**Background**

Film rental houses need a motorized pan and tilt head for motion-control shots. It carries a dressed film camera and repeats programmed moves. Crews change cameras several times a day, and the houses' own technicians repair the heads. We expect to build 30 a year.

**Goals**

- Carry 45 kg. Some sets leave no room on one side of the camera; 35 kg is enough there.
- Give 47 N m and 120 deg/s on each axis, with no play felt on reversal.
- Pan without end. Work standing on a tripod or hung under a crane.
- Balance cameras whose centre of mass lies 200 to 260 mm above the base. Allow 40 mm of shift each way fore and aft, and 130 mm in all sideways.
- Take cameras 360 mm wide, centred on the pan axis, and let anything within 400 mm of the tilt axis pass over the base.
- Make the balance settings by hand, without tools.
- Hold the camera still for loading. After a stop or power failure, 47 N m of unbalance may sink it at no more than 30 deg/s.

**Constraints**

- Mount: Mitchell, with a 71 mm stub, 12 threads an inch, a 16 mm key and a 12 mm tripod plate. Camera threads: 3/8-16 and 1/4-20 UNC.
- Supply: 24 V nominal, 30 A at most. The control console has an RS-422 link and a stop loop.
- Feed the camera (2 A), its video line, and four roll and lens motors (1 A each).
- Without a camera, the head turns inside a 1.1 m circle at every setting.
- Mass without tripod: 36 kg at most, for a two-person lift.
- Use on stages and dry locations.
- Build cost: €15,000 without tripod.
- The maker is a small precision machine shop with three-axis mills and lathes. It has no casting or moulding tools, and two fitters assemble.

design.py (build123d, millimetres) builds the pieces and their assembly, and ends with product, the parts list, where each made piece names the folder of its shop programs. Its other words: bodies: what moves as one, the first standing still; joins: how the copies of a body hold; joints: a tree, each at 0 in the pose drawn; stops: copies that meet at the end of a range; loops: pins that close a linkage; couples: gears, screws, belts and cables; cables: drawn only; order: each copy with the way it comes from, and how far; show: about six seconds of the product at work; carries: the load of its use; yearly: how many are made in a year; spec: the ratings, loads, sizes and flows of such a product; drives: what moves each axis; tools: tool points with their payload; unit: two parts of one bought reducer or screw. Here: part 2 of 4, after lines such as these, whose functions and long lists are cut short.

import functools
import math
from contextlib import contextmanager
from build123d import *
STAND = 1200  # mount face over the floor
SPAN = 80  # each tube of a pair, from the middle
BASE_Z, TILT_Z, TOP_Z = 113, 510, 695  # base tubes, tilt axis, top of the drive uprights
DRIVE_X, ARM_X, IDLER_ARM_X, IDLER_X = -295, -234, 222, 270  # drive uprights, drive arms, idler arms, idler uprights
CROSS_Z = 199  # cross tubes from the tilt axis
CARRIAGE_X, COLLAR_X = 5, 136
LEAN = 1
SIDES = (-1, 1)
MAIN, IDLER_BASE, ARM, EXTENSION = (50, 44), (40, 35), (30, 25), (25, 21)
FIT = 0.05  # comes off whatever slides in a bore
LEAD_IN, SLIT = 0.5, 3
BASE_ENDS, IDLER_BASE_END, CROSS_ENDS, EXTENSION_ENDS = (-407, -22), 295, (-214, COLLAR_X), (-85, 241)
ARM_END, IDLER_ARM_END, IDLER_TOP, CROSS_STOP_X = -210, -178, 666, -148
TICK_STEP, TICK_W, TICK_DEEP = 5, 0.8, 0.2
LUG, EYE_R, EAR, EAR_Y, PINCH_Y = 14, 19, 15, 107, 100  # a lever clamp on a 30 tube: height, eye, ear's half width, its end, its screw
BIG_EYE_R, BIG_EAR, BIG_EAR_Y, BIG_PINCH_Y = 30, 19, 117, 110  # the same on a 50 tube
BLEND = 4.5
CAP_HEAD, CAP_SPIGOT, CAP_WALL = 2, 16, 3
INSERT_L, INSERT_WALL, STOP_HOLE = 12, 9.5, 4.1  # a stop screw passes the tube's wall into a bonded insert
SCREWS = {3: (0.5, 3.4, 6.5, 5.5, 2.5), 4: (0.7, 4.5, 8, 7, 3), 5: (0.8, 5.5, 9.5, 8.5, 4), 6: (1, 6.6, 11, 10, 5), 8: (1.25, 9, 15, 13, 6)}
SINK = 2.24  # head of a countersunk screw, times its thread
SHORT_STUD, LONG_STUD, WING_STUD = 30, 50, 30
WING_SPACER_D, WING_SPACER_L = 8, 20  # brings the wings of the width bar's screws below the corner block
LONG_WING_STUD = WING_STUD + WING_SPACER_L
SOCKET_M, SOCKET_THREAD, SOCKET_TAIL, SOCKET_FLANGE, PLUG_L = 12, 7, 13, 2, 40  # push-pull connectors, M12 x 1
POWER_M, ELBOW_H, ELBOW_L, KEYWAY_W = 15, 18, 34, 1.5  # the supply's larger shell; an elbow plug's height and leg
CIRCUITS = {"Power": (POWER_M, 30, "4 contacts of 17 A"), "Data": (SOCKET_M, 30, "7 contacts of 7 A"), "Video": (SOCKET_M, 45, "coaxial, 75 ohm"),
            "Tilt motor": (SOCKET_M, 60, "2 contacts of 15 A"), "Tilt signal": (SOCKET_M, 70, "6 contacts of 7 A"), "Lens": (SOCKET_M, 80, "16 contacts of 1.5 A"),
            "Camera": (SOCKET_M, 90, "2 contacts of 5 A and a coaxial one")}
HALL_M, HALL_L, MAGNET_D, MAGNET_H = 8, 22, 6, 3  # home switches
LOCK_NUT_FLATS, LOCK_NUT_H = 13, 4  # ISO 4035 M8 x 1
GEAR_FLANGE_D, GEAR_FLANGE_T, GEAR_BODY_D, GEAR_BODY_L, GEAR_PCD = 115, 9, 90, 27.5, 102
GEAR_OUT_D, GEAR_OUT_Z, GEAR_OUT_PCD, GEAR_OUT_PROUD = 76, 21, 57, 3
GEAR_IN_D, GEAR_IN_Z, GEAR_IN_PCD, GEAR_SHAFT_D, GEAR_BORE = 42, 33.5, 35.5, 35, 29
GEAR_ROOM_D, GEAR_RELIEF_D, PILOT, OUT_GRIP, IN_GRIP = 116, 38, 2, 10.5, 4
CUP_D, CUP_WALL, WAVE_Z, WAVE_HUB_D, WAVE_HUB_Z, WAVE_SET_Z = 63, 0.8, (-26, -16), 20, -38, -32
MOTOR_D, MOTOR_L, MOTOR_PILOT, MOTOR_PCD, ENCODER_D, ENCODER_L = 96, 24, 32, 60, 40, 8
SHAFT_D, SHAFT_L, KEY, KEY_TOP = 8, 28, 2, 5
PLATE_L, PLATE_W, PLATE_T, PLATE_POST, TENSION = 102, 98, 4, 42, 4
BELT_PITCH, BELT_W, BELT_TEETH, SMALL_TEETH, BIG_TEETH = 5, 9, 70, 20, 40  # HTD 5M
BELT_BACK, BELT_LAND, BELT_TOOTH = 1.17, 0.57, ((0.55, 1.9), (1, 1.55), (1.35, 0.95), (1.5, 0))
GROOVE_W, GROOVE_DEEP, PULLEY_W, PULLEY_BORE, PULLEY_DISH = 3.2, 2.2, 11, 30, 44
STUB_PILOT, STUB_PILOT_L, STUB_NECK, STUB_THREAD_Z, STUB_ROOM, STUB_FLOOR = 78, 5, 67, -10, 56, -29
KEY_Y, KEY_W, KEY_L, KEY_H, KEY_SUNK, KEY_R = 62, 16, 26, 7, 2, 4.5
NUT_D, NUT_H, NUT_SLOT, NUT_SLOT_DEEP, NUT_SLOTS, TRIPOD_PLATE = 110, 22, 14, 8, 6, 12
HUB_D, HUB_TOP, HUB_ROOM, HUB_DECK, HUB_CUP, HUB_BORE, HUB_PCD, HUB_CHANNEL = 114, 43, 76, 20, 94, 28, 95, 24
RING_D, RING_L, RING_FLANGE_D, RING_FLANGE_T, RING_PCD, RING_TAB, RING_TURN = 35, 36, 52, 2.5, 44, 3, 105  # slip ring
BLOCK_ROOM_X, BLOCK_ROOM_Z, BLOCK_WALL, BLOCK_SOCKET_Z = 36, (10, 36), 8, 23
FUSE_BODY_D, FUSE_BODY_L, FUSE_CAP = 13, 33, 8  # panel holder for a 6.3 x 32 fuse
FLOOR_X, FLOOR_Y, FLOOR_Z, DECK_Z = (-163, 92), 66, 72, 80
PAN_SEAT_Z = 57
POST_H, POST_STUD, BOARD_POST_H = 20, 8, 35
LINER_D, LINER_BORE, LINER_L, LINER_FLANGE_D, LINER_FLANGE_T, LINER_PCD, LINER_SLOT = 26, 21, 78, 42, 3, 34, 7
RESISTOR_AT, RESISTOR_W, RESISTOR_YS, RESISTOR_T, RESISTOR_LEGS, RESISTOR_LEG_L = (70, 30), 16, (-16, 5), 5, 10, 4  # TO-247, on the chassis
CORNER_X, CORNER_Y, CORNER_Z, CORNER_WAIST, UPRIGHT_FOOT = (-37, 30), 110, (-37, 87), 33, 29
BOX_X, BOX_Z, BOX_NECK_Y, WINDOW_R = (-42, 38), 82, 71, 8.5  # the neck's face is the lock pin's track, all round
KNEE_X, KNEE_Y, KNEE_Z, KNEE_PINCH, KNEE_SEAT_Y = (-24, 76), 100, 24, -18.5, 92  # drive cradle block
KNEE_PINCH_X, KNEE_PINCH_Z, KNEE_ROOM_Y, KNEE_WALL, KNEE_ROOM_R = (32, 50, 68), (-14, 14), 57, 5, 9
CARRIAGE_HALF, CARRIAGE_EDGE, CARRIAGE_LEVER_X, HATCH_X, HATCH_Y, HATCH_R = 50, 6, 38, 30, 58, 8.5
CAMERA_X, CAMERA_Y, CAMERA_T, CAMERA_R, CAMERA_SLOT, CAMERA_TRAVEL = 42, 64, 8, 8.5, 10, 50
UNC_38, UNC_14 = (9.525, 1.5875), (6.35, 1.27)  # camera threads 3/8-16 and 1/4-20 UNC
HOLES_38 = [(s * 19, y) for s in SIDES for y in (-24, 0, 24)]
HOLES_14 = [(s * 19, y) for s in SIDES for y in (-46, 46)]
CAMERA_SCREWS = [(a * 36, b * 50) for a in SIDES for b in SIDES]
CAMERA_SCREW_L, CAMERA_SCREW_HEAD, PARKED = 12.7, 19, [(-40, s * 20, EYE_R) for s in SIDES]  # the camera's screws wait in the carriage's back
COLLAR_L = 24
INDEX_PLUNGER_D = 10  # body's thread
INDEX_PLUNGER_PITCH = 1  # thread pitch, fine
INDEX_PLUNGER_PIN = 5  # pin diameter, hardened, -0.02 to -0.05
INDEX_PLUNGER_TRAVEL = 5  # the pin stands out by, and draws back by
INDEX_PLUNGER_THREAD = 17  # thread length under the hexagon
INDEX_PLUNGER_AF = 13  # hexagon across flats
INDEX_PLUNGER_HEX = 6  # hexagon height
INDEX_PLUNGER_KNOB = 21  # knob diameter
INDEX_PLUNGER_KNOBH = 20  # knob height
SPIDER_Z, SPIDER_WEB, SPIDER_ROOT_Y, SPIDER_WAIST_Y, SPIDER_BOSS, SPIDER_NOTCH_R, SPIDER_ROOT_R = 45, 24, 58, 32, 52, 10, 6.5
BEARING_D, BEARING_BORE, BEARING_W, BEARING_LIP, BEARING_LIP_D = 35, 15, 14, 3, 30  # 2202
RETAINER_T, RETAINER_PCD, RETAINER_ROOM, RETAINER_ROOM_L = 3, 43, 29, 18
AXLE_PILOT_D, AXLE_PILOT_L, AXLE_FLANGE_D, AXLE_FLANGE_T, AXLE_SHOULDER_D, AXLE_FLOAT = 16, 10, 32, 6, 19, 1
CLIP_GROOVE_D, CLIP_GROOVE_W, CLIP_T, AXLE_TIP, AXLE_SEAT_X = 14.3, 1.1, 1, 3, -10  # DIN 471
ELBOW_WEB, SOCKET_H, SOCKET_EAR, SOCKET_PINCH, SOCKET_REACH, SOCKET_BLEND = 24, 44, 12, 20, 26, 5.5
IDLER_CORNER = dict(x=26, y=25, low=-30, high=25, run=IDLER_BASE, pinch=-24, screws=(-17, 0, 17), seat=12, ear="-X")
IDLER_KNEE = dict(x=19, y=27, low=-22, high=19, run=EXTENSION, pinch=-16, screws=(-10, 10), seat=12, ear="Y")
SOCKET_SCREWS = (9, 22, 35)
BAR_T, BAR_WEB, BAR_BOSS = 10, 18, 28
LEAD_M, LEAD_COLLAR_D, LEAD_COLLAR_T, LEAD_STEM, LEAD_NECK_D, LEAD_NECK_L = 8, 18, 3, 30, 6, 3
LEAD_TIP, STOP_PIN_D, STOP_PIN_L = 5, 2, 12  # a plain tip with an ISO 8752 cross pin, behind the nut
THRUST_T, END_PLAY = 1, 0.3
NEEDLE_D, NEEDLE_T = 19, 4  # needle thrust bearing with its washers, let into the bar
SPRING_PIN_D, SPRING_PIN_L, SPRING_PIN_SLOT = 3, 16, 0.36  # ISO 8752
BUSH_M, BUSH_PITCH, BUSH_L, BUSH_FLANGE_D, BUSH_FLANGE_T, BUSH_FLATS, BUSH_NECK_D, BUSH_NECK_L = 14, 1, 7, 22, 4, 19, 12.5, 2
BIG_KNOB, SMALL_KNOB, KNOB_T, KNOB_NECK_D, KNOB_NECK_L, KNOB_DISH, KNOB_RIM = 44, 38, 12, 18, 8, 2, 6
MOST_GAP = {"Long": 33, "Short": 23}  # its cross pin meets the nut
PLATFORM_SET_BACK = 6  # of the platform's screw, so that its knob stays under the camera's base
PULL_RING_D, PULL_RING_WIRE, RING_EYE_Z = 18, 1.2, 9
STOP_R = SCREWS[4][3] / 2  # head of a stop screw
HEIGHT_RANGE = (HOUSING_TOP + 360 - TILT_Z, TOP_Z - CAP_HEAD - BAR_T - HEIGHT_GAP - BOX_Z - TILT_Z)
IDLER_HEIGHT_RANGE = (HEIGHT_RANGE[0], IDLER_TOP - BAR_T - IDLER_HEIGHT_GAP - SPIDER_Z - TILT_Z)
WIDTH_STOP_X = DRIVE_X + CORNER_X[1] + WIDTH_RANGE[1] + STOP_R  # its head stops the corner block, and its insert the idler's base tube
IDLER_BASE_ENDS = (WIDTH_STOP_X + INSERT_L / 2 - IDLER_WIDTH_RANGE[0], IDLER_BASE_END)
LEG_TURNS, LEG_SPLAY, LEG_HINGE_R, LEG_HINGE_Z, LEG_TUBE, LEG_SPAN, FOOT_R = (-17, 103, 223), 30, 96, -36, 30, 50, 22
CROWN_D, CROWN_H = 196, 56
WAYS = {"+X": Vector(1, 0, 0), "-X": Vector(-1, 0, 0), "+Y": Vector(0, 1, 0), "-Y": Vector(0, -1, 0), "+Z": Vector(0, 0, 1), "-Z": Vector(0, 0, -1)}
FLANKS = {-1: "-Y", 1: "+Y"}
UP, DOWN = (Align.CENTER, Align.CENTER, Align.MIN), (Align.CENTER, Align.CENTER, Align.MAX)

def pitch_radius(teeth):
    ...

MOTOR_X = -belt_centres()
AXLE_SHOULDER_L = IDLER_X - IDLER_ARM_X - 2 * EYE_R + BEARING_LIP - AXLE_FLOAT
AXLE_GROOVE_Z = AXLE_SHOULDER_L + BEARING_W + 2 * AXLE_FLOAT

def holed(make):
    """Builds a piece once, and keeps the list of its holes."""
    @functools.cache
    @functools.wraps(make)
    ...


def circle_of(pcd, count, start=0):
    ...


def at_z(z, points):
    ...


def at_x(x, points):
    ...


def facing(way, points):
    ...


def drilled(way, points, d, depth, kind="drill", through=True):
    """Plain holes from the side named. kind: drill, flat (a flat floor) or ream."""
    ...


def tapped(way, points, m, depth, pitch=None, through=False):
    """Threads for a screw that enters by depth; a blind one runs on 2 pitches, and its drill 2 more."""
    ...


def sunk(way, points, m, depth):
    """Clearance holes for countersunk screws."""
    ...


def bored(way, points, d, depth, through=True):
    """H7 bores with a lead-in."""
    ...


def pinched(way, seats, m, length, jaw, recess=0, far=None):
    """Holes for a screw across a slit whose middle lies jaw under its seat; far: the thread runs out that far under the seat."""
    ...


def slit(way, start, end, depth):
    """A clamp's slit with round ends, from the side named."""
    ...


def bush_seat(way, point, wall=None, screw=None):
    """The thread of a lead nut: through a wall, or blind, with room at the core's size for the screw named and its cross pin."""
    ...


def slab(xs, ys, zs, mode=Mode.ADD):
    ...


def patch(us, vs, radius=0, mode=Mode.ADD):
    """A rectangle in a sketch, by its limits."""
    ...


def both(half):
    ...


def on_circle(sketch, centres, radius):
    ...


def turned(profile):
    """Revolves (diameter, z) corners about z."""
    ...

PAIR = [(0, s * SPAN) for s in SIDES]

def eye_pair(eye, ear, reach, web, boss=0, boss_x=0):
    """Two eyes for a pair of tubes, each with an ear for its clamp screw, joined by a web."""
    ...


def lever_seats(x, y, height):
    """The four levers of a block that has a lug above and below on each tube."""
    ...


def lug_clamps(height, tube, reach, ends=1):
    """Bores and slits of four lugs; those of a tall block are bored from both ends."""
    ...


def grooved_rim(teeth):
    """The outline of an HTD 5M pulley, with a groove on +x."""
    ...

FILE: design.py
def knee_seats(side):
    return [(x, side * KNEE_SEAT_Y, KNEE_PINCH) for x in KNEE_PINCH_X] + [(KNEE_PINCH, side * KNEE_SEAT_Y, z) for z in KNEE_PINCH_Z]


@holed
def make_drive_cradle_block():
    """Joins the drive arms to the cross tubes."""
    with BuildPart() as block:
        slab(KNEE_X, both(KNEE_Y), both(KNEE_Z))
        with BuildSketch(Plane.XY.offset(KNEE_Z)):
            patch((KNEE_X[0] + KNEE_WALL, KNEE_X[1] - KNEE_WALL), both(KNEE_ROOM_Y), KNEE_ROOM_R)
        extrude(amount=KNEE_WALL - 2 * KNEE_Z, mode=Mode.SUBTRACT)
        floor, wall = CROSS_ENDS[0] - ARM_X, KNEE_Z - ARM[0] / 2 + 1
        bored("-Z", at_z(-KNEE_Z, PAIR), ARM[0], 2 * KNEE_Z)
        bored("+X", [(KNEE_X[1], s * SPAN, 0) for s in SIDES], ARM[0], KNEE_X[1] - floor, False)
        for s in SIDES:
            slit("-Z", (KNEE_X[1] + 1, s * SPAN, -KNEE_Z), (floor + 3, s * SPAN, -KNEE_Z), wall)
            slit("-X", (KNEE_X[0], s * SPAN, KNEE_Z + 1), (KNEE_X[0], s * SPAN, -KNEE_Z - 1), wall)
            pinched(FLANKS[s], knee_seats(s), 4, 20, KNEE_SEAT_Y - SPAN, KNEE_Y - KNEE_SEAT_Y)
    return block.part


CARRIAGE_LEVERS = [(a * CARRIAGE_LEVER_X, s * PINCH_Y, EYE_R) for s in SIDES for a in SIDES]


@holed
def make_carriage():
    """The camera's platform is its face toward -z."""
    with BuildPart() as carriage:
        slab(both(CARRIAGE_HALF), both(EAR_Y), both(EYE_R))
        fillet(carriage.edges().filter_by(Axis.X).group_by(Axis.Z)[0], CARRIAGE_EDGE)
        with BuildSketch(Plane.XY.offset(-EYE_R)):
            RectangleRounded(2 * CAMERA_X, 2 * CAMERA_Y, CAMERA_R)
        extrude(amount=CAMERA_T, mode=Mode.SUBTRACT)
        with BuildSketch():
            RectangleRounded(2 * HATCH_X, 2 * HATCH_Y, HATCH_R)
        extrude(amount=EYE_R, both=True, mode=Mode.SUBTRACT)
        bored("+X", [(CARRIAGE_HALF, s * SPAN, 0) for s in SIDES], ARM[0], 2 * CARRIAGE_HALF)
        for s in SIDES:
            slit(FLANKS[s], (-CARRIAGE_HALF - 1, s * EAR_Y, 0), (CARRIAGE_HALF + 1, s * EAR_Y, 0), EAR_Y - SPAN - ARM[0] / 2 + 1)
        pinched("+Z", CARRIAGE_LEVERS, 6, SHORT_STUD, EYE_R)
        tapped("-Z", at_z(CAMERA_T - EYE_R, CAMERA_SCREWS), 4, 8)
        tapped("+Z", PARKED, UNC_38[0], CAMERA_SCREW_L, UNC_38[1])
        bush_seat("+X", (CARRIAGE_HALF, 0, PLATFORM_SET_BACK), CARRIAGE_HALF - HATCH_X)
    return carriage.part


@holed
def make_camera_plate():
    """The camera stands on z = 0; its screws slide in the slot."""
    with BuildPart() as plate:
        with BuildSketch():
            RectangleRounded(2 * CAMERA_X - 0.2, 2 * CAMERA_Y - 0.2, CAMERA_R)
            SlotCenterToCenter(2 * CAMERA_TRAVEL, CAMERA_SLOT, rotation=90, mode=Mode.SUBTRACT)
        extrude(amount=CAMERA_T)
        sunk("-Z", at_z(0, CAMERA_SCREWS), 4, CAMERA_T)
        tapped("-Z", at_z(0, HOLES_38), UNC_38[0], CAMERA_T, UNC_38[1], through=True)
        tapped("-Z", at_z(0, HOLES_14), UNC_14[0], CAMERA_T, UNC_14[1], through=True)
    return plate.part


COLLAR_LEVER = (EAR, PINCH_Y - SPAN, 0)


@holed
def make_cross_collar():
    """Grips the end of a cross tube and the extension that slides in it."""
    with BuildPart() as collar:
        with BuildSketch() as plan:
            Circle(EYE_R)
            patch(both(EAR), (0, EAR_Y - SPAN))
            fillet([v for v in on_circle(plan, [(0, 0)], EYE_R) if abs(abs(v.X) - EAR) < 1e-4], BLEND)
        extrude(amount=COLLAR_L / 2, both=True)
        bored("+Z", [(0, 0, COLLAR_L / 2)], ARM[0], COLLAR_L / 2, False)
        bored("+Z", [(0, 0, 0)], EXTENSION[0], COLLAR_L / 2)
        slit("+Y", (0, EAR_Y - SPAN, -COLLAR_L / 2 - 1), (0, EAR_Y - SPAN, COLLAR_L / 2 + 1), EAR_Y - SPAN - EXTENSION[0] / 2 + 0.3)
        pinched("+X", [COLLAR_LEVER], 6, SHORT_STUD, EAR, far=2 * EAR)
    return collar.part


# ================================================================ idler side
def elbow_seats(size, side):
    """(way, seats) of an elbow's screws on one side: those of the run, then those of the socket."""
    run = [(x, side * (SPAN + size["seat"]), size["pinch"]) for x in size["screws"]]
    if size["ear"] == "-X":
        return (FLANKS[side], run), (FLANKS[side], [(-SOCKET_PINCH, side * (SPAN + SOCKET_EAR), size["high"] + z) for z in SOCKET_SCREWS])
    return (FLANKS[side], run), ("+X", [(SOCKET_EAR, side * (SPAN + SOCKET_PINCH), size["high"] + z) for z in SOCKET_SCREWS])


def elbow(size):
    """Two tubes run through it along x, and two of 30 stand in its sockets."""
    top, run = size["high"] + SOCKET_H, size["run"][0]
    with BuildPart() as block:
        with BuildSketch(Plane.XY.offset(size["low"])) as plan:
            Rectangle(ELBOW_WEB, 2 * SPAN)
            with Locations(*PAIR):
                Rectangle(2 * size["x"], 2 * size["y"])
        extrude(amount=size["high"] - size["low"])
        with BuildSketch(Plane.XY.offset(size["high"])) as plan:
            with Locations(*PAIR):
                Circle(EYE_R)
            for s in SIDES:
                if size["ear"] == "-X":
                    patch((-SOCKET_REACH, 0), (s * SPAN - SOCKET_EAR, s * SPAN + SOCKET_EAR))
                else:
                    patch(both(SOCKET_EAR), (s * SPAN, s * (SPAN + SOCKET_REACH)))
            fillet([v for v in on_circle(plan, PAIR, EYE_R) if min(abs(abs(v.X) - SOCKET_EAR), abs(abs(abs(v.Y) - SPAN) - SOCKET_EAR)) < 1e-4], SOCKET_BLEND)
        extrude(amount=SOCKET_H)
        bored("+X", [(size["x"], s * SPAN, 0) for s in SIDES], run, 2 * size["x"])
        bored("+Z", at_z(top, PAIR), ARM[0], SOCKET_H + 2, False)
        for s in SIDES:
            slit("-Z", (-size["x"] - 1, s * SPAN, size["low"]), (size["x"] + 1, s * SPAN, size["low"]), -size["low"] - run / 2 + 1)
            way, x, y = ("-X", -SOCKET_REACH, s * SPAN) if size["ear"] == "-X" else (FLANKS[s], 0, s * (SPAN + SOCKET_REACH))
            slit(way, (x, y, top + 1), (x, y, size["high"] + 2), SOCKET_REACH - ARM[0] / 2 + 1)
            (run_way, run_seats), (socket_way, socket_seats) = elbow_seats(size, s)
            pinched(run_way, run_seats, 4, 20, size["seat"], size["y"] - size["seat"])
            pinched(socket_way, socket_seats, 4, 20, SOCKET_EAR, 1, 2 * SOCKET_EAR)
    return block.part


@holed
def make_idler_corner_block():
    return elbow(IDLER_CORNER)


@holed
def make_idler_cradle_block():
    return elbow(IDLER_KNEE)


def spider(levers):
    """An X of four lugs round a boss, with its levers on the side named."""
    with BuildPart() as body:
        for z in (SPIDER_Z - LUG, -SPIDER_Z):
            extrude(Pos(0, 0, z) * eye_pair(EYE_R, EAR, EAR_Y, SPIDER_WEB), LUG)
        with BuildSketch(Plane.YZ) as web:
            high = SPIDER_Z - LUG
            Polygon((SPIDER_WAIST_Y, 0), (SPIDER_ROOT_Y, high), (-SPIDER_ROOT_Y, high), (-SPIDER_WAIST_Y, 0), (-SPIDER_ROOT_Y, -high), (SPIDER_ROOT_Y, -high), align=None)
            for s in SIDES:
                patch(both(SPAN - EYE_R + 2), (s * high, s * SPIDER_Z))
            fillet([v for v in web.vertices() if abs(v.Y) < 1e-4], SPIDER_NOTCH_R)
            fillet([v for v in web.vertices() if abs(abs(v.X) - SPIDER_ROOT_Y) < 1e-4], SPIDER_ROOT_R)
        extrude(amount=SPIDER_WEB / 2, both=True)
        Cylinder(SPIDER_BOSS / 2, 2 * EYE_R, rotation=(0, 90, 0))
        lug_clamps(SPIDER_Z, ARM, EAR_Y)
        pinched(levers, lever_seats(WAYS[levers].X * EAR, PINCH_Y, SPIDER_Z), 6, SHORT_STUD, EAR, far=2 * EAR)
    return body.part


@holed
def make_idler_bearing_block():
    with BuildPart() as block:
        add(spider("+X"))
        bored("+X", [(EYE_R, 0, 0)], BEARING_D, 2 * EYE_R - BEARING_LIP, False)
        drilled("+X", [(BEARING_LIP - EYE_R, 0, 0)], BEARING_LIP_D, BEARING_LIP, "flat")
        tapped("+X", at_x(EYE_R, circle_of(RETAINER_PCD, 4, 45)), 3, 5)
        bush_seat("+Z", (0, 0, SPIDER_Z), screw="Short")
    return block.part


@holed
def make_idler_pivot_plate():
    with BuildPart() as plate:
        add(spider("-X"))
        bored("+X", [(EYE_R, 0, 0)], AXLE_PILOT_D, AXLE_PILOT_L + 1, False)
        drilled("-X", [(-EYE_R, 0, 0)], SCREWS[8][2], EYE_R + AXLE_SEAT_X, "flat", False)
        drilled("-X", [(AXLE_SEAT_X, 0, 0)], SCREWS[8][1], EYE_R - AXLE_PILOT_L - 1 - AXLE_SEAT_X)
        bush_seat("-Z", (0, 0, -SPIDER_Z), screw="Long")
    return plate.part


@holed
def make_idler_axle():
    """z = 0 seats on the pivot plate; the journal floats in the bearing between shoulder and circlip."""
    pilot, journal, end = AXLE_PILOT_D - 0.02, BEARING_BORE - 0.02, AXLE_GROOVE_Z + CLIP_GROOVE_W + AXLE_TIP
    with BuildPart() as axle:
        turned([(0, -AXLE_PILOT_L), (pilot - 1, -AXLE_PILOT_L), (pilot, LEAD_IN - AXLE_PILOT_L), (pilot, 0), (AXLE_FLANGE_D, 0), (AXLE_FLANGE_D, AXLE_FLANGE_T), (AXLE_SHOULDER_D, AXLE_FLANGE_T),
                (AXLE_SHOULDER_D, AXLE_SHOULDER_L), (journal, AXLE_SHOULDER_L), (journal, AXLE_GROOVE_Z), (CLIP_GROOVE_D, AXLE_GROOVE_Z), (CLIP_GROOVE_D, AXLE_GROOVE_Z + CLIP_GROOVE_W),
                (journal, AXLE_GROOVE_Z + CLIP_GROOVE_W), (journal, end - LEAD_IN), (journal - 1, end), (0, end)])
        tapped("-Z", [(0, 0, -AXLE_PILOT_L)], 8, 11)
    return axle.part


@holed
def make_bearing_cap():
    spigot, long = BEARING_D - FIT, 2 * EYE_R - BEARING_LIP - BEARING_W
    with BuildPart() as cap:
        turned([(0, RETAINER_ROOM_L - long), (RETAINER_ROOM, RETAINER_ROOM_L - long), (RETAINER_ROOM, -long), (spigot - 1, -long), (spigot, LEAD_IN - long), (spigot, 0),
                (SPIDER_BOSS, 0), (SPIDER_BOSS, RETAINER_T - LEAD_IN), (SPIDER_BOSS - 1, RETAINER_T), (0, RETAINER_T)])
        drilled("+Z", at_z(RETAINER_T, circle_of(RETAINER_PCD, 4, 45)), SCREWS[3][1], RETAINER_T)
    return cap.part


# ================================================================ fine adjusters
def stop_bar(tube, eye, ear, reach, pinch, screw_x=0):
    with BuildPart() as bar:
        extrude(eye_pair(eye, ear, reach, BAR_WEB, BAR_BOSS, screw_x), BAR_T)
        bored("+Z", at_z(BAR_T, PAIR), tube[0], BAR_T)
        drilled("+Z", [(screw_x, 0, BAR_T)], NEEDLE_D + 0.5, NEEDLE_T - THRUST_T, "flat", False)
        drilled("+Z", [(screw_x, 0, BAR_T)], LEAD_M, BAR_T, "ream")
        for s in SIDES:
            slit("+Z", (0, s * (SPAN + tube[0] / 2 - 1), BAR_T), (0, s * (reach + 1), BAR_T), BAR_T)
        pinched("+X", [(ear, s * pinch, BAR_T / 2) for s in SIDES], 5, WING_STUD, ear, far=2 * ear)
    return bar.part


@holed
def make_large_stop_bar():
    return stop_bar(MAIN, BIG_EYE_R, BIG_EAR, BIG_EAR_Y, BIG_PINCH_Y)


@holed
def make_small_stop_bar():
    return stop_bar(ARM, EYE_R, EAR, EAR_Y, PINCH_Y)


@holed
def make_platform_stop_bar():
    return stop_bar(ARM, EYE_R, EAR, EAR_Y, PINCH_Y, PLATFORM_SET_BACK)


KNOB_Z = BAR_T + 2 * THRUST_T + END_PLAY  # the knob over the lead screw's collar
PIN_Z = KNOB_Z + KNOB_NECK_L / 2
STOP_PIN_Z = {screw: THRUST_T - gap - BUSH_L - STOP_PIN_D / 2 for screw, gap in MOST_GAP.items()}


def lead_screw(size):
    """z = 0 is the collar's upper face. The stem's cross pin takes the knob's torque and the weight that hangs on the screw; the tip's keeps the screw in its nut."""
    stem, neck, end, tip = LEAD_M - FIT, -LEAD_COLLAR_T - LEAD_NECK_L, STOP_PIN_Z[size] + LEAD_TIP / 2, STOP_PIN_Z[size] - LEAD_TIP / 2
    with BuildPart() as screw:
        turned([(0, tip), (LEAD_NECK_D - 1, tip), (LEAD_NECK_D, tip + LEAD_IN), (LEAD_NECK_D, end), (LEAD_M, end + 1), (LEAD_M, neck), (LEAD_NECK_D, neck), (LEAD_NECK_D, -LEAD_COLLAR_T),
                (LEAD_COLLAR_D, -LEAD_COLLAR_T), (LEAD_COLLAR_D, 0), (stem, 0), (stem, LEAD_STEM - LEAD_IN), (stem - 1, LEAD_STEM), (0, LEAD_STEM)])
        drilled("+X", [(LEAD_M / 2, 0, PIN_Z)], SPRING_PIN_D, LEAD_M)
        drilled("+X", [(LEAD_NECK_D / 2, 0, STOP_PIN_Z[size])], STOP_PIN_D, LEAD_NECK_D)
    return screw.part


@holed
def make_long_lead_screw():
    return lead_screw("Long")


@holed
def make_short_lead_screw():
    return lead_screw("Short")


@holed
def make_lead_nut():
    with BuildPart() as nut:
        turned([(0, -BUSH_L), (BUSH_M - 1.6, -BUSH_L), (BUSH_M, 0.8 - BUSH_L), (BUSH_M, -BUSH_NECK_L), (BUSH_NECK_D, -BUSH_NECK_L), (BUSH_NECK_D, 0), (BUSH_FLANGE_D, 0), (BUSH_FLANGE_D, BUSH_FLANGE_T), (0, BUSH_FLANGE_T)])
        for s in SIDES:
            slab(both(BUSH_FLANGE_D), (s * BUSH_FLATS / 2, s * BUSH_FLANGE_D), (0, BUSH_FLANGE_T), Mode.SUBTRACT)
        tapped("-Z", [(0, 0, -BUSH_L)], LEAD_M, BUSH_L + BUSH_FLANGE_T, through=True)
    return nut.part


def knob(d):
    """Its rim is knurled."""
    top, dish = KNOB_NECK_L + KNOB_T, d - 2 * KNOB_RIM
    with BuildPart() as body:
        turned([(LEAD_M + 1, 0), (KNOB_NECK_D, 0), (KNOB_NECK_D, KNOB_NECK_L), (d - 2, KNOB_NECK_L), (d, KNOB_NECK_L + 1), (d, top - 1), (d - 2, top), (dish, top), (dish, top - KNOB_DISH),
                (LEAD_M, top - KNOB_DISH), (LEAD_M, LEAD_IN)])
        drilled("+X", [(KNOB_NECK_D / 2, 0, PIN_Z - KNOB_Z)], SPRING_PIN_D, KNOB_NECK_D)
    return body.part


@holed
def make_large_knob():
    return knob(BIG_KNOB)


@holed
def make_small_knob():
    return knob(SMALL_KNOB)


# ================================================================ bought: tubes
UPRIGHT_Z, IDLER_FOOT = BASE_Z + UPRIGHT_FOOT, BASE_Z + IDLER_CORNER["high"] - 2
# name: section, length, the ends of the scale, and the stop screw's place along it and its side
TUBES = {
    "Base tube": (MAIN, BASE_ENDS[1] - BASE_ENDS[0], (70, 185), WIDTH_STOP_X - BASE_ENDS[0], "-Y"),
    "Drive upright": (MAIN, TOP_Z - CAP_HEAD - UPRIGHT_Z, (260, 380), TILT_Z - BOX_Z + HEIGHT_RANGE[0] - STOP_R - UPRIGHT_Z, "+Y"),
    "Drive arm": (ARM, CROSS_Z + KNEE_Z - ARM_END, (170, 300), BOX_Z + STOP_R - ARM_END, "+Y"),
    "Cross tube": (ARM, CROSS_ENDS[1] - CROSS_ENDS[0], (75, 210), CROSS_STOP_X - CROSS_ENDS[0], "-Y"),
    "Idler upright": (ARM, IDLER_TOP - IDLER_FOOT, (410, 520), TILT_Z - SPIDER_Z + IDLER_HEIGHT_RANGE[0] - STOP_R - IDLER_FOOT, "+Y"),
    # the scales by which the idler side is set to match the drive side
    "Idler arm": (ARM, CROSS_Z - IDLER_KNEE["high"] + 2 - IDLER_ARM_END, (110, 220), SPIDER_Z + STOP_R - IDLER_ARM_END, "+Y"),
    "Cross extension": (EXTENSION, EXTENSION_ENDS[1] - EXTENSION_ENDS[0], (93, 283), None, None),
    "Idler base tube": (IDLER_BASE, IDLER_BASE_ENDS[1] - IDLER_BASE_ENDS[0], (171, 311), None, None),
}


def make_tube(name):
    """Ground carbon fibre tube along z, with its scale on -y."""
    (outer, bore), length, scale, stop, side = TUBES[name]
    radius, marks = (outer - FIT) / 2, range(scale[0], scale[1] + 1, TICK_STEP)
    with BuildPart() as tube:
        turned([(bore, 0), (2 * radius - 1, 0), (2 * radius, LEAD_IN), (2 * radius, length - LEAD_IN), (2 * radius - 1, length), (bore, length)])
        for heights, width in ((marks[::2], 14), (marks[1::2], 8)):
            with BuildSketch(*[Plane.XY.offset(z) for z in heights]):
                patch(both(width / 2), (-outer, 0))
                Circle(radius - TICK_DEEP, mode=Mode.SUBTRACT)
            extrude(amount=TICK_W, mode=Mode.SUBTRACT)
        if stop:
            with facing(side, [(0, 0, stop)]):
                Cylinder(STOP_HOLE / 2, outer, align=UP, mode=Mode.SUBTRACT)
    return tube.part


# ================================================================ bought: drives
def make_reducer_case(inner):
    with BuildPart() as case:
        with Locations((0, 0, -GEAR_BODY_L)):
            Cylinder((GEAR_BODY_D - 0.02) / 2, GEAR_BODY_L + GEAR_OUT_Z - GEAR_OUT_PROUD, align=UP)
        chamfer(case.edges().filter_by(GeomType.CIRCLE), 0.8)
        Cylinder(GEAR_FLANGE_D / 2, GEAR_FLANGE_T, align=UP)
        with PolarLocations(GEAR_PCD / 2, 12):
            Cylinder(SCREWS[4][1] / 2, GEAR_FLANGE_T, align=UP, mode=Mode.SUBTRACT)
        with Locations((0, 0, 2)):  # the output turns in here, on its crossed rollers
            Cylinder(GEAR_OUT_D / 2 + 0.1, GEAR_OUT_Z, align=UP, mode=Mode.SUBTRACT)
        Hole(inner / 2 + 0.1)
    return case.part


def make_reducer_output(hollow):
    with BuildPart() as disc:
        with Locations((0, 0, GEAR_OUT_Z)):
            Cylinder((GEAR_OUT_D - 0.02) / 2, GEAR_OUT_Z - 2.1, align=DOWN)
        chamfer(disc.edges().filter_by(GeomType.CIRCLE), LEAD_IN)
        with Locations(*at_z(GEAR_OUT_Z, circle_of(GEAR_OUT_PCD, 12))):
            Cylinder(2, 7, align=DOWN, mode=Mode.SUBTRACT)
        if hollow:
            Hole(GEAR_SHAFT_D / 2 + 0.1)
        else:  # the flexspline's cup
            with Locations((0, 0, WAVE_Z[0])):
                Cylinder(CUP_D / 2, GEAR_OUT_Z / 2 - WAVE_Z[0], align=UP)
                Cylinder(CUP_D / 2 - CUP_WALL, -WAVE_Z[0], align=UP, mode=Mode.SUBTRACT)
    return disc.part


def make_wave_generator():
    """Its hub holds an Oldham coupling, and is keyed and set-screwed to the motor's shaft."""
    rim = CUP_D - 2 * CUP_WALL - 0.2
    with BuildPart() as wave:
        turned([(SHAFT_D + 1, WAVE_HUB_Z), (WAVE_HUB_D, WAVE_HUB_Z), (WAVE_HUB_D, WAVE_Z[0]), (rim, WAVE_Z[0]), (rim, WAVE_Z[1] - 1), (rim - 2, WAVE_Z[1]), (SHAFT_D, WAVE_Z[1]), (SHAFT_D, WAVE_HUB_Z + LEAD_IN)])
        slab((0, KEY_TOP), both(KEY / 2), (WAVE_HUB_Z, WAVE_Z[1]), Mode.SUBTRACT)
        with facing("+Y", [(0, 0, WAVE_SET_Z)]):
            Cylinder(2, WAVE_HUB_D, align=UP, mode=Mode.SUBTRACT)
    return wave.part


def make_reducer_input():
    with BuildPart() as shaft:
        turned([(GEAR_BORE, -GEAR_IN_Z), (GEAR_IN_D - 0.02, -GEAR_IN_Z), (GEAR_IN_D - 0.02, -GEAR_BODY_L - 0.1), (GEAR_SHAFT_D, -GEAR_BODY_L - 0.1), (GEAR_SHAFT_D, GEAR_OUT_Z + 1), (GEAR_BORE, GEAR_OUT_Z + 1)])
        with Locations(*at_z(-GEAR_IN_Z, circle_of(GEAR_IN_PCD, 6))):
            Cylinder(1.5, 5, align=UP, mode=Mode.SUBTRACT)
    return shaft.part


def make_motor_case():
    """Its face is z = 0, and its shaft points to -z."""
    with BuildPart() as case:
        Cylinder(MOTOR_D / 2, MOTOR_L, align=UP)
        chamfer(case.edges().filter_by(GeomType.CIRCLE), 1.5)
        Cylinder((MOTOR_PILOT - FIT) / 2, PILOT, align=DOWN)
        with Locations(*[(30, s * 14, MOTOR_L) for s in SIDES]):  # brush caps with their terminals
            Cylinder(6, 4, align=UP)
        with Locations(*circle_of(MOTOR_PCD, 4, 45)):
            Cylinder(2, 8, align=UP, mode=Mode.SUBTRACT)
        Hole(SHAFT_D / 2 + 0.03)
    return case.part


def make_motor_shaft():
    with BuildPart() as shaft:
        with Locations((0, 0, -SHAFT_L)):
            Cylinder((SHAFT_D - 0.02) / 2, SHAFT_L + MOTOR_L + 4, align=UP)
        chamfer(shaft.edges().sort_by(Axis.Z)[0], LEAD_IN)
        slab((0, KEY_TOP - 0.2), both(KEY / 2 - 0.01), (2 - SHAFT_L, -PILOT - 1))
    return shaft.part


def make_encoder():
    with BuildPart() as hood:
        with Locations((0, 0, MOTOR_L)):
            Cylinder(ENCODER_D / 2, ENCODER_L, align=UP)
            slab((0, ENCODER_D / 2 + 4), both(6), (0, ENCODER_L - 1))
            Cylinder(SHAFT_D / 2 + 0.1, 4.2, align=UP, mode=Mode.SUBTRACT)
    return hood.part


def make_motor_pulley():
    """Flanged, with a keyway and a set screw in the hub; z = 0 is the middle of the belt."""
    with BuildPart() as pulley:
        extrude(grooved_rim(SMALL_TEETH), PULLEY_W / 2, both=True)
        with Locations((0, 0, PULLEY_W / 2), (0, 0, -PULLEY_W / 2 - 1.5)):
            Cylinder(18, 1.5, align=UP)
        with Locations((0, 0, -PULLEY_W / 2 - 1.5)):
            Cylinder(10, 8, align=DOWN)
        Hole(SHAFT_D / 2)
        slab((0, KEY_TOP), both(KEY / 2), both(2 * PULLEY_W), Mode.SUBTRACT)
        with facing("+Y", [(0, 0, -PULLEY_W)]):
            Cylinder(2, 12, align=UP, mode=Mode.SUBTRACT)
    return pulley.part


def on_belt(s, h):
    """The point s along the belt from the big pulley's -x side and h outside the pitch line; the small pulley lies at +x."""
    r1, r2, centres = pitch_radius(BIG_TEETH), pitch_radius(SMALL_TEETH), -MOTOR_X
    a, half = math.asin((r1 - r2) / centres), BELT_TEETH * BELT_PITCH / 2
    s = (s + half) % (2 * half) - half
    side, s, wrap, run = math.copysign(1, s), abs(s), r1 * (math.pi / 2 + a), centres * math.cos(a)
    if s < wrap:
        return -(r1 + h) * math.cos(s / r1), side * (r1 + h) * math.sin(s / r1)
    if s < wrap + run:
        return (r1 + h) * math.sin(a) + (s - wrap) * math.cos(a), side * ((r1 + h) * math.cos(a) - (s - wrap) * math.sin(a))
    return centres + (r2 + h) * math.cos((half - s) / r2), side * (r2 + h) * math.sin((half - s) / r2)


def make_belt():
    tooth = [(-u, -BELT_LAND - deep) for u, deep in BELT_TOOTH[::-1]] + [(u, -BELT_LAND - deep) for u, deep in BELT_TOOTH]
    with BuildPart() as belt:
        with BuildSketch():
            Polygon(*[on_belt(k * BELT_PITCH / 2, BELT_BACK) for k in range(2 * BELT_TEETH)][::-1], align=None)
            Polygon(*[on_belt(k * BELT_PITCH + u, h + 0.03) for k in range(BELT_TEETH) for u, h in tooth][::-1], align=None, mode=Mode.SUBTRACT)
        extrude(amount=BELT_W / 2, both=True)
    return belt.part


def make_slip_ring_stator():
    """z = 0 seats under the hub's deck."""
    with BuildPart() as stator:
        turned([(0, -RING_L), (RING_D, -RING_L), (RING_D, -RING_FLANGE_T), (RING_FLANGE_D, -RING_FLANGE_T), (RING_FLANGE_D, 0), (HUB_BORE - FIT, 0), (HUB_BORE - FIT, PILOT),
                (16.1, PILOT), (16.1, 4 - RING_L), (0, 4 - RING_L)])
        with Locations(*circle_of(RING_PCD, 3, RING_TURN)):
            Cylinder(SCREWS[3][1] / 2, RING_FLANGE_T, align=DOWN, mode=Mode.SUBTRACT)
    return stator.part


def make_slip_ring_rotor():
    with BuildPart() as rotor:
        turned([(0, 4.1 - RING_L), (16, 4.1 - RING_L), (16, 11), (0, 11)])
        with BuildSketch(Plane.YZ) as tab:  # its ridge finds the liner's slot
            patch(both((RING_TAB - FIT) / 2), (6, 11))
            chamfer(tab.vertices().group_by(Axis.Y)[-1], 1)
        extrude(amount=LINER_D / 2 - LEAD_IN, both=True)
    return rotor.part


def make_brake_resistor():
    """Its screw's hole is the origin, and its legs point to -y."""
    with BuildPart() as resistor:
        slab(both(RESISTOR_W / 2), RESISTOR_YS, (0, RESISTOR_T))
        Hole(SCREWS[3][1] / 2)
        with Locations(*[(s * RESISTOR_LEGS / 2, RESISTOR_YS[0], RESISTOR_T / 2) for s in SIDES]):
            Box(1.5, 2 * RESISTOR_LEG_L, 0.8)
    return resistor.part


def make_bearing_ring(bore, outer):
    with BuildPart() as ring:
        Cylinder(outer / 2, BEARING_W, align=UP)
        Hole(bore / 2)
        chamfer(ring.edges().filter_by(GeomType.CIRCLE), 0.4)
    return ring.part


def make_hall_switch():
    """Its face is z = 0."""
    with BuildPart() as switch:
        Cylinder(HALL_M / 2, HALL_L, align=DOWN)
        chamfer(switch.edges().filter_by(GeomType.CIRCLE), 0.4)
    return switch.part


def make_lock_nut():
    """Holds the pan switch at its set gap."""
    with BuildPart() as nut:
        with BuildSketch():
            RegularPolygon(LOCK_NUT_FLATS / 2, 6, major_radius=False)
        extrude(amount=LOCK_NUT_H)
        Hole(HALL_M / 2)
    return nut.part


# ================================================================ bought: connectors and small parts
def widened(profile, shell):
    return [(d and d + shell - SOCKET_M, z) for d, z in profile]


def make_socket(circuit):
    shell, angle, _ = CIRCUITS[circuit]
    with BuildPart() as socket:
        turned(widened([(0, -SOCKET_TAIL), (8, -SOCKET_TAIL), (8, -SOCKET_THREAD), (SOCKET_M, -SOCKET_THREAD), (SOCKET_M, 0), (15, 0), (15, SOCKET_FLANGE - LEAD_IN), (14, SOCKET_FLANGE),
                        (9, SOCKET_FLANGE), (9, -2.4), (9.8, -2.4), (9.8, -4.2), (9, -4.2), (9, -6), (0, -6)], shell))
        with Locations((0, 0, -6)):
            with PolarLocations(shell / 2 - 1.6, 2, 0, angle, endpoint=True):
                Box(1.2, KEYWAY_W - 0.1, 6 + SOCKET_FLANGE, align=UP)
    return socket.part

def make_fuse_holder():
    """Its slotted cap comes out to the front with the fuse."""
    with BuildPart() as holder:
        turned([(0, -FUSE_BODY_L), (FUSE_BODY_D, -FUSE_BODY_L), (FUSE_BODY_D, -BLOCK_WALL), (POWER_M, -BLOCK_WALL), (POWER_M, 0), (18, 0), (18, SOCKET_FLANGE), (14, SOCKET_FLANGE),
                (14, FUSE_CAP - LEAD_IN), (13, FUSE_CAP), (0, FUSE_CAP)])
        slab(both(8), both(0.6), (FUSE_CAP - 1.5, FUSE_CAP), Mode.SUBTRACT)
    return holder.part


def make_plug(circuit, elbow=False):
    """z = 0 lies on the socket's flange; its slit nose latches in the socket's groove. An elbow's leg points to +x."""
    shell, angle, _ = CIRCUITS[circuit]
    nose = [(0, 0), (7.9, 0), (7.9, -7.5), (8.95, -7.5), (8.95, -6), (9.65, -4.8), (9.65, -4.45), (8.95, -4.45), (8.95, 0), (12, 0), (12, 8), (11, 8), (11, 10), (12, 10)]
    back = [(12, ELBOW_H + 5), (10, ELBOW_H + 6), (0, ELBOW_H + 6)] if elbow else [(12, 22), (10, 24), (10, 29), (7, PLUG_L), (0, PLUG_L)]
    with BuildPart() as plug:
        turned(widened(nose + back, shell))
        with Locations((0, 0, -7.5)):
            with PolarLocations(shell / 2 - 1.5, 2, 0, angle, endpoint=True):
                Box(2, KEYWAY_W, 7.5, align=UP, mode=Mode.SUBTRACT)
            with PolarLocations(shell / 2 - 1.5, 4, 120, 200, endpoint=True):  # slits, too narrow for a key
                Box(2, 0.6, 7.5, align=UP, mode=Mode.SUBTRACT)
        if elbow:
            with facing("+X", [(0, 0, ELBOW_H)]):
                Cylinder(5, ELBOW_L - 11, align=UP)
            with facing("+X", [(ELBOW_L, 0, ELBOW_H)]):
                Cone(5, 3.5, 11, align=DOWN)
    return plug.part


def make_lever(stud):
    """Adjustable clamping lever M6, 45 long; its seat is z = 0 and its arm points to +x."""
    with BuildPart() as lever:
        for x, z, wide, high in ((0, 14, 4.3, 3.5), (13, 17, 3.8, 3), (29, 24, 4.5, 3), (45, 27, 4.8, 2.8)):
            with BuildSketch(Plane((x, 0, z), x_dir=(0, 1, 0), z_dir=(1, 0, 0))):
                Ellipse(wide, high)
        loft()
        fillet(lever.edges().group_by(Axis.X)[-1], 1.4)
        turned([(0, -stud), (4.8, -stud), (6, 0.6 - stud), (6, 0), (10, 0), (10, 4), (14, 4), (12.4, 19), (10.4, 20), (6.6, 20), (6.6, 19), (0, 19)])
    return lever.part


def make_wing_screw(stud):
    with BuildPart() as screw:
        turned([(0, -stud), (4, -stud), (5, 0.5 - stud), (5, 0), (10, 0), (8, 6.5), (0, 6.5)])
        for s in SIDES:
            with BuildSketch(Plane.XZ):
                with Locations((s * 8.7, 9.7)):
                    Circle(4.3)
                with Locations((s * 2.2, 4)):
                    Rectangle(2.2, 4)
                make_hull()
            extrude(amount=1.2, both=True)
    return screw.part


def make_ring_screw():
    """A thumb screw whose flat head, in the xz plane, has an eye for a ring."""
    with BuildPart() as screw:
        turned([(0, -WING_STUD), (4, -WING_STUD), (5, 0.5 - WING_STUD), (5, 0), (10, 0), (9, 4), (0, 4)])
        with BuildSketch(Plane.XZ):
            with Locations((0, RING_EYE_Z - 3)):
                SlotCenterToCenter(2, 8, rotation=90)
            with Locations((0, RING_EYE_Z)):
                Circle(4.2)
                Circle(2, mode=Mode.SUBTRACT)
        extrude(amount=1, both=True)
    return screw.part


def make_pull_ring():
    with BuildPart() as ring:
        Torus(PULL_RING_D / 2, PULL_RING_WIRE / 2)
    return ring.part


def hexagon_socket(z, key, depth):
    with BuildSketch(Plane.XY.offset(z)) as socket:
        RegularPolygon(key / 2, 6, major_radius=False)
    extrude(socket.sketch, -depth, mode=Mode.SUBTRACT)


def make_screw(kind, m, length):
    """ISO 4762 cap, ISO 7380 button, ISO 10642 countersunk or ISO 4026 set screw."""
    pitch, _, _, head, key = SCREWS[m]
    tip = [(0, -length), (m - 1.2 * pitch, -length), (m, 0.6 * pitch - length)]
    top, key, depth, profile = {
        "Cap": (m, key, 0.55 * m, [(m, 0), (head, 0), (head, 0.9 * m), (head - 0.2 * m, m)]),
        "Button": (0.55 * m, 0.62 * m, 0.33 * m, [(m, 0), (1.85 * m, 0), (1.85 * m, 0.1 * m), (1.5 * m, 0.35 * m), (0.9 * m, 0.55 * m)]),
        "Countersunk": (0, 0.62 * m, 0.45 * m, [(m, -0.62 * m), (SINK * m, 0)]),
        "Set": (0, m / 2, m / 2, [(m, 0)]),
    }[kind]
    with BuildPart() as screw:
        turned(tip + profile + [(0, top)])
        hexagon_socket(top, key, depth)
    return screw.part


def make_standoff(m, flats, height, stud):
    """Male-female, with a thread 2 m deep and an undercut stud."""
    pitch = SCREWS[m][0]
    with BuildPart() as post:
        Cylinder(0.59 * flats, height, align=UP)
        chamfer(post.edges().filter_by(GeomType.CIRCLE), 0.08 * flats)
        with BuildSketch():
            RegularPolygon(flats / 2, 6, major_radius=False, rotation=30)
        extrude(amount=height, mode=Mode.INTERSECT)
        with Locations((0, 0, height)):
            Cylinder(m / 2, 2 * m, align=DOWN, mode=Mode.SUBTRACT)
        Cylinder(m / 2 - 0.65 * pitch, 1.5 * pitch, align=DOWN)
        with Locations((0, 0, -1.5 * pitch)):
            Cylinder(m / 2, stud - 1.5 * pitch, align=DOWN)
        chamfer(post.edges().group_by(Axis.Z)[0], 0.6 * pitch)
    return post.part


def make_washer(bore, outer, thick):
    with BuildPart() as washer:
        Cylinder(outer / 2, thick, align=UP)
        Hole(bore / 2)
    return washer.part


def make_needle_bearing():
    """A cage of needles between two washers."""
    with BuildPart() as bearing:
        turned([(8.1, 0), (NEEDLE_D, 0), (NEEDLE_D, 1), (NEEDLE_D - 0.5, 1), (NEEDLE_D - 0.5, NEEDLE_T - 1), (NEEDLE_D, NEEDLE_T - 1), (NEEDLE_D, NEEDLE_T), (8.1, NEEDLE_T)])
    return bearing.part


def make_spring_pin(d, length):
    """ISO 8752: its wall and its chamfers are a fifth of its diameter."""
    with BuildPart() as pin:
        Cylinder(d / 2, length, align=DOWN)
        chamfer(pin.edges().filter_by(GeomType.CIRCLE), d / 5, d / 10)
        Hole(d / 2 - d / 5)
        slab(both(SPRING_PIN_SLOT / 2), (-d, 0), (-length, 0), Mode.SUBTRACT)
    return pin.part


def make_magnet():
    with BuildPart() as magnet:
        Cylinder(MAGNET_D / 2, MAGNET_H, align=UP)
        chamfer(magnet.edges().filter_by(GeomType.CIRCLE), 0.15)
    return magnet.part


def make_circlip():
    with BuildPart() as clip:
        with BuildSketch():
            with Locations((-0.4, 0)):
                Circle(9)
            with Locations(*[(8.6, s * 2.7) for s in SIDES]):
                Circle(2)
                Circle(0.85, mode=Mode.SUBTRACT)
            Circle(CLIP_GROOVE_D / 2, mode=Mode.SUBTRACT)
            patch((0, 12), both(0.6), mode=Mode.SUBTRACT)
        extrude(amount=CLIP_T)
    return clip.part


def make_index_plunger_body():
    with BuildPart() as body:
        Cylinder(INDEX_PLUNGER_D / 2, INDEX_PLUNGER_THREAD, align=(Align.CENTER, Align.CENTER, Align.MAX))
        chamfer(body.edges().group_by(Axis.Z)[0], 0.6 * INDEX_PLUNGER_PITCH)
        with BuildSketch():
            RegularPolygon(INDEX_PLUNGER_AF / 2, 6, major_radius=False)
        extrude(amount=INDEX_PLUNGER_HEX)
        Cylinder(INDEX_PLUNGER_PIN / 2 + 0.03, 4 * INDEX_PLUNGER_THREAD, mode=Mode.SUBTRACT)
    return body.part


def make_index_plunger_plunger():
    low, r = INDEX_PLUNGER_HEX + 0.3, INDEX_PLUNGER_KNOB / 2  # the knob's underside
    with BuildPart() as plunger:
        with Locations((0, 0, -INDEX_PLUNGER_THREAD - INDEX_PLUNGER_TRAVEL)):
            Cylinder(INDEX_PLUNGER_PIN / 2, INDEX_PLUNGER_THREAD + INDEX_PLUNGER_TRAVEL + low + 1, align=(Align.CENTER, Align.CENTER, Align.MIN))
        chamfer(plunger.edges().group_by(Axis.Z)[0], 0.08 * INDEX_PLUNGER_PIN)
        with BuildSketch(Plane.XZ):
            with BuildLine():
                neck = Spline((0.62 * r, low), (0.94 * r, low + 0.55 * INDEX_PLUNGER_KNOBH), tangents=((-0.1, 1), (1, 0.9)))
                rim = ThreePointArc(neck @ 1, (r, low + 0.65 * INDEX_PLUNGER_KNOBH), (0.93 * r, low + 0.76 * INDEX_PLUNGER_KNOBH))
                crown = Spline(rim @ 1, (0, low + INDEX_PLUNGER_KNOBH), tangents=((-0.6, 0.5), (-1, 0)))
                Polyline(crown @ 1, (0, low), neck @ 0)
            make_face()
        revolve(axis=Axis.Z)
    return plunger.part


def make_camera_screw():
    """3/8-16 UNC x 1/2, with a hexagon socket. Through the plate's slot it reaches 4.7 into the camera's base, as ISO 1222 has it."""
    with BuildPart() as screw:
        turned([(0, -CAMERA_SCREW_L), (8, -CAMERA_SCREW_L), (UNC_38[0], 0.8 - CAMERA_SCREW_L), (UNC_38[0], 0), (CAMERA_SCREW_HEAD, 0), (CAMERA_SCREW_HEAD, 4), (CAMERA_SCREW_HEAD - 2, 5), (0, 5)])
        hexagon_socket(5, 4.76, 4)
    return screw.part


# ================================================================ bought: tripod
LEG_L = (STAND + LEG_HINGE_Z - FOOT_R) / math.cos(math.radians(LEG_SPLAY))


def make_tripod_crown():
    """Its top is a Mitchell plate, z = 0."""
    with BuildPart() as crown:
        turned([(STUB_PILOT + 0.5, 0), (CROWN_D - 16, 0), (CROWN_D - 6, -5), (CROWN_D, -30), (CROWN_D - 24, -CROWN_H), (CROWN_D - 50, -CROWN_H), (CROWN_D - 64, -TRIPOD_PLATE), (STUB_PILOT + 0.5, -TRIPOD_PLATE)])
        with BuildSketch():
            with Locations((0, KEY_Y)):
                RectangleRounded(KEY_W + 0.2, KEY_L + 4, KEY_R)
        extrude(amount=KEY_SUNK - KEY_H - 1, mode=Mode.SUBTRACT)
        for turn in LEG_TURNS:
            with Locations(Rot(0, 0, turn) * Pos(LEG_HINGE_R, 0, LEG_HINGE_Z) * Rot(90, 0, 0)):
                Cylinder(22, 2 * LEG_SPAN - LEG_TUBE - 8.2)
            with Locations(Rot(0, 0, turn) * Pos(LEG_HINGE_R, 0, LEG_HINGE_Z)):
                with Locations(*[(0, s * (LEG_SPAN + 20), -20) for s in SIDES]):
                    Box(52, LEG_TUBE + 48.2, 90, mode=Mode.SUBTRACT)
            with Locations(Rot(0, 0, turn) * Pos(LEG_HINGE_R, 0, LEG_HINGE_Z) * Rot(90, 0, 0)):
                Cylinder(6.05, 2 * LEG_SPAN, mode=Mode.SUBTRACT)
    return crown.part


def make_tripod_leg():
    """Twin tubes from the hinge at z = 0, and a third that slides between them down to the foot."""
    wide = 2 * LEG_SPAN + LEG_TUBE + 8
    with BuildPart() as leg:
        Cylinder(6, 2 * LEG_SPAN, rotation=(90, 0, 0))
        with Locations(*[(0, s * LEG_SPAN, 0) for s in SIDES]):
            Sphere(LEG_TUBE / 2 + 3.9)
            Cylinder(LEG_TUBE / 2 + 3.5, 75, align=DOWN)
            Cylinder(LEG_TUBE / 2, LEG_L - 110, align=DOWN)
        for z, high in ((-80, 50), (110 - LEG_L + 30, 40)):
            with BuildSketch(Plane.XY.offset(z)):
                SlotOverall(wide, LEG_TUBE + 8, rotation=90)
            extrude(amount=-high)
        with Locations((0, 0, -35)):
            Cylinder(LEG_TUBE / 2 + 3, LEG_L - 35, align=DOWN)
        with Locations((0, 0, -LEG_L)):
            Sphere(FOOT_R)
        with facing("+X", [(LEG_TUBE / 2, 0, -105)]):  # the leg's lock
            Cylinder(6, 14, align=UP)
        with BuildSketch(Plane.YZ.offset(LEG_TUBE / 2 + 14)):
            with Locations((0, -105)):
                SlotOverall(44, 14)
        extrude(amount=9)
    return leg.part


# ================================================================ where each copy stands, in the order of assembly
PLACES, BODIES, JOINS, STEPS, ADJUSTERS = {}, {"stand": []}, [], [[]], {}
HEAD = Pos(0, 0, STAND)
CORNER, BOX, IDLER_BOX = HEAD * Pos(DRIVE_X, 0, BASE_Z), HEAD * Pos(DRIVE_X, 0, TILT_Z), HEAD * Pos(IDLER_X, 0, TILT_Z)
CRADLE = HEAD * Pos(0, 0, TILT_Z) * Rot(-LEAN, 0, 0)
PIVOT, IDLER_PIVOT = CRADLE * Pos(ARM_X, 0, 0), CRADLE * Pos(IDLER_ARM_X, 0, 0)
KNEE, CARRIAGE = PIVOT * Pos(0, 0, CROSS_Z), CRADLE * Pos(CARRIAGE_X, 0, CROSS_Z)
ISO = {"Cap": "ISO4762", "Button": "ISO7380", "Countersunk": "ISO10642", "Set": "ISO4026"}


def point(frame, p=(0, 0, 0)):
    return [round(v, 3) for v in (frame * Pos(*p)).position]


def direction(frame, way="+Z"):
    return [round(b - a, 5) for a, b in zip(frame.position, (frame * Pos(WAYS.get(way, way))).position)]


def aim(frame, way, p, toward=None):
    """A place in the frame whose z points the way named, and whose x points toward."""
    return frame * Location(Plane(Vector(p), x_dir=WAYS.get(toward, toward), z_dir=WAYS[way]))


def copies(piece, body, *places):
    known = PLACES.setdefault(piece, [])
    names = [f"{piece}-{len(known) + k + 1}" for k in range(len(places))]
    known += places
    BODIES.setdefault(body, []).extend(names)
    return names


def step(names, way=None, travel=0, **words):
    STEPS[-1].append({"put": names, **({"from": way, "travel": travel} if way else {}), **words})
    return names


def put(piece, body, places, travel=0, way="+Z"):
    """Copies that come in along their own z, unless another of their ways is named."""
    return step(copies(piece, body, *places), travel and direction(places[0], way), travel)


def screws(kind, m, length, body, frame, way, seats):
    return put(f"{kind} screw M{m}x{length}", body, [aim(frame, way, p) for p in seats], length + 25)


def levers(stud, body, frame, way, seats, arms):
    return put("Short lever" if stud == SHORT_STUD else "Long lever", body, [aim(frame, way, p, arm) for p, arm in zip(seats, arms)], stud + 5)


def sockets(circuits, body, frame, way, seats, toward=None):
    """Returns (circuit, copy, place) of each."""
    places = [aim(frame, way, p, toward) for p in seats]
    return [(circuit, put(f"{circuit} socket", body, [place], 20), place) for circuit, place in zip(circuits, places)]


def plugs(body, into, kind="plug"):
    for circuit, socket, place in into:
        join(put(f"{circuit} {kind}", body, [place * Pos(0, 0, SOCKET_FLANGE)], 12), socket, "snap")


def join(these, those, how):
    JOINS.extend([a, b, how] for a, b in zip(these, those * len(these) if len(those) == 1 else those))


@contextmanager
def bench(name, way=None, travel=0):
    """What is built aside, and then goes on as one."""
    STEPS.append([])
    yield
    steps = STEPS.pop()
    STEPS[-1].append({"group": name, "steps": steps})
    step(["@" + name], way, travel)


def tubes(frame, way, start):
    """The places of a pair of tubes that run the way named, each with its scale outward."""
    return [aim(frame, way, Vector(start) + Vector(0, s * SPAN, 0), (WAYS[way].cross(Vector(0, s, 0)))) for s in SIDES]


def stop_screws(name, body, places, into, way):
    """The inserts go in from the tubes' open ends, and their screws place them while the adhesive cures. Returns inserts and screws."""
    tube, length, _, stop, side = TUBES[name]
    piece, travel = "Large tube insert" if tube == MAIN else "Small tube insert", (stop if way == "-Z" else length - stop) + INSERT_L
    places = [place * Pos(0, 0, stop) * Rot(0, 0, 0 if side == "+Y" else 180) for place in places]
    inserts = put(piece, body, places, travel, way)
    join(inserts, into, "glue")
    return inserts, [screws("Cap", 4, 10, body, place, "+Y", [(0, (tube[0] - FIT) / 2, 0)])[0] for place in places]


def caps(name, body, places, into, way):
    """On the end of each tube that lies the way named."""
    tube, length = TUBES[name][:2]
    names = put("Tube cap" if tube == MAIN else "Small tube cap", body, [aim(place, way, (0, 0, length if way == "+Z" else 0)) for place in places], 25)
    join(names, into, "glue")
    return names


def reducer(axis, case, output, place, case_turn=0, output_turn=0, more=()):
    flange = place * Rot(0, 0, case_turn)
    step([*copies(f"{axis} reducer case", case, flange), *copies(f"{axis} reducer output", output, place * Rot(0, 0, output_turn)), *more], direction(place), 60)
    screws("Cap", 4, 16, case, flange, "+Z", at_z(GEAR_FLANGE_T, circle_of(GEAR_PCD, 12)))


def motor(carrier, body, rotor, plate, turn=0, key=0):
    """A motor on its plate or flange; turn points its terminals, and key its shaft."""
    face = plate * Pos(0, 0, PLATE_T) * Rot(0, 0, turn)
    put(carrier, body, [plate])
    step(copies("Motor case", body, face) + copies("Motor shaft", rotor, face * Rot(0, 0, key)) + copies("Encoder", body, face), direction(plate), 40)
    screws("Countersunk", 4, 10, body, plate, "-Z", at_z(0, circle_of(MOTOR_PCD, 4, 45)))
    return face


def adjuster(name, size, length, knob_size, block, place, gap, travel, pushed=False, heads=("Wing", "Wing"), wings="+Z", droop=0):
    """The lead screw, pinned in its nut, goes into the block; then come bar, knob and clamp screws. The needle bearing lies on the side that the load presses:
    under the knob, or on the collar where the bar is pushed toward the block. Returns the bar's copy; ADJUSTERS keeps the copies, and the screw's place."""
    ear, pinch = (BIG_EAR, BIG_PINCH_Y) if size == "Large" else (EAR, PINCH_Y)
    body, spindle, axis = f"{name} bar", f"{name} knob", place * Pos(PLATFORM_SET_BACK if size == "Platform" else 0, 0, 0)
    collar, over = axis * Pos(0, 0, -THRUST_T), axis * Pos(0, 0, BAR_T)
    with bench(f"{name} screw", direction(place), 50):
        screw = put(f"{length} lead screw", spindle, [collar])
        nut = put("Lead nut", block, [axis * Pos(0, 0, -gap)], 45, "-Z")
        stop = put("Stop pin", spindle, [aim(collar, "+X", (STOP_PIN_L / 2, 0, STOP_PIN_Z[length]), "+Z")], 20)
    put("Needle bearing" if pushed else "Thrust washer", body, [collar], 35)
    bar = step(copies(f"{size} stop bar", body, place * Pos(0, 0, BAR_T) * Rot(180, 0, 0) if pushed else place), direction(place), travel)
    put("Thrust washer" if pushed else "Needle bearing", body, [over if pushed else over * Pos(0, 0, THRUST_T - NEEDLE_T)], 25)
    wheel = put(f"{knob_size} knob", spindle, [collar * Pos(0, 0, KNOB_Z)], 25)
    pin = put("Spring pin", spindle, [aim(collar, "+X", (SPRING_PIN_L / 2, 0, PIN_Z), "+Y")], 25)
    join(pin * 2 + stop, wheel + screw * 2, "press")
    for s, head in zip(SIDES, heads):
        seat = (ear, s * pinch, BAR_T / 2)
        if head == "Ring":
            at = aim(place, "+X", seat, "+Y")
            ring = at * Pos(0, 0, RING_EYE_Z) * Rot(droop, 0, 0) * Pos(0, 0, PULL_RING_D / 2) * Rot(0, 90, 0)
            both_parts = step(copies("Ring screw", body, at) + copies("Pull ring", body, ring), direction(at), WING_STUD + 5)
            join(both_parts[1:], both_parts[:1], "linked")
        elif head == "Long":
            at = aim(place, "+X", seat, wings)
            with bench(f"{name} wing screw {(s + 3) // 2}", direction(at), LONG_WING_STUD + 5):
                put("Long wing screw", body, [at * Pos(0, 0, WING_SPACER_L)])
                put("Wing spacer", body, [at], LONG_WING_STUD + 5, "-Z")
        else:
            put("Wing screw", body, [aim(place, "+X", seat, wings)], WING_STUD + 5)
    ADJUSTERS[name] = dict(bar=bar[0], screw=screw[0], nut=nut[0], pin=stop[0], at=axis)
    return bar[0]


def elbow_screws(size, body, frame, which):
    for s in SIDES:
        screws("Cap", 4, 20, body, frame, *elbow_seats(size, s)[which])


X_OUT, X_IN, UPWARD, DOWNWARD = [-1, 0, 0], [1, 0, 0], [0, 0, 1], [0, 0, -1]

# Screws that stay put, sockets, lead nuts and the tilt's home switch go in with medium threadlocker. The reducers' M4 x 16 are class 12.9, at 4 N m.

step(copies("Tripod crown", "stand", HEAD) + copies("Tripod leg", "stand", *[HEAD * Rot(0, 0, turn) * Pos(LEG_HINGE_R, 0, LEG_HINGE_Z) * Rot(0, -LEG_SPLAY, 0) for turn in LEG_TURNS]))

# ---- the pan unit
PAN_GEAR_AT, MOTOR_PLATE_AT = aim(HEAD, "-Z", (0, 0, PAN_SEAT_Z), "+X"), HEAD * Pos(MOTOR_X, 0, DECK_Z + POST_H)
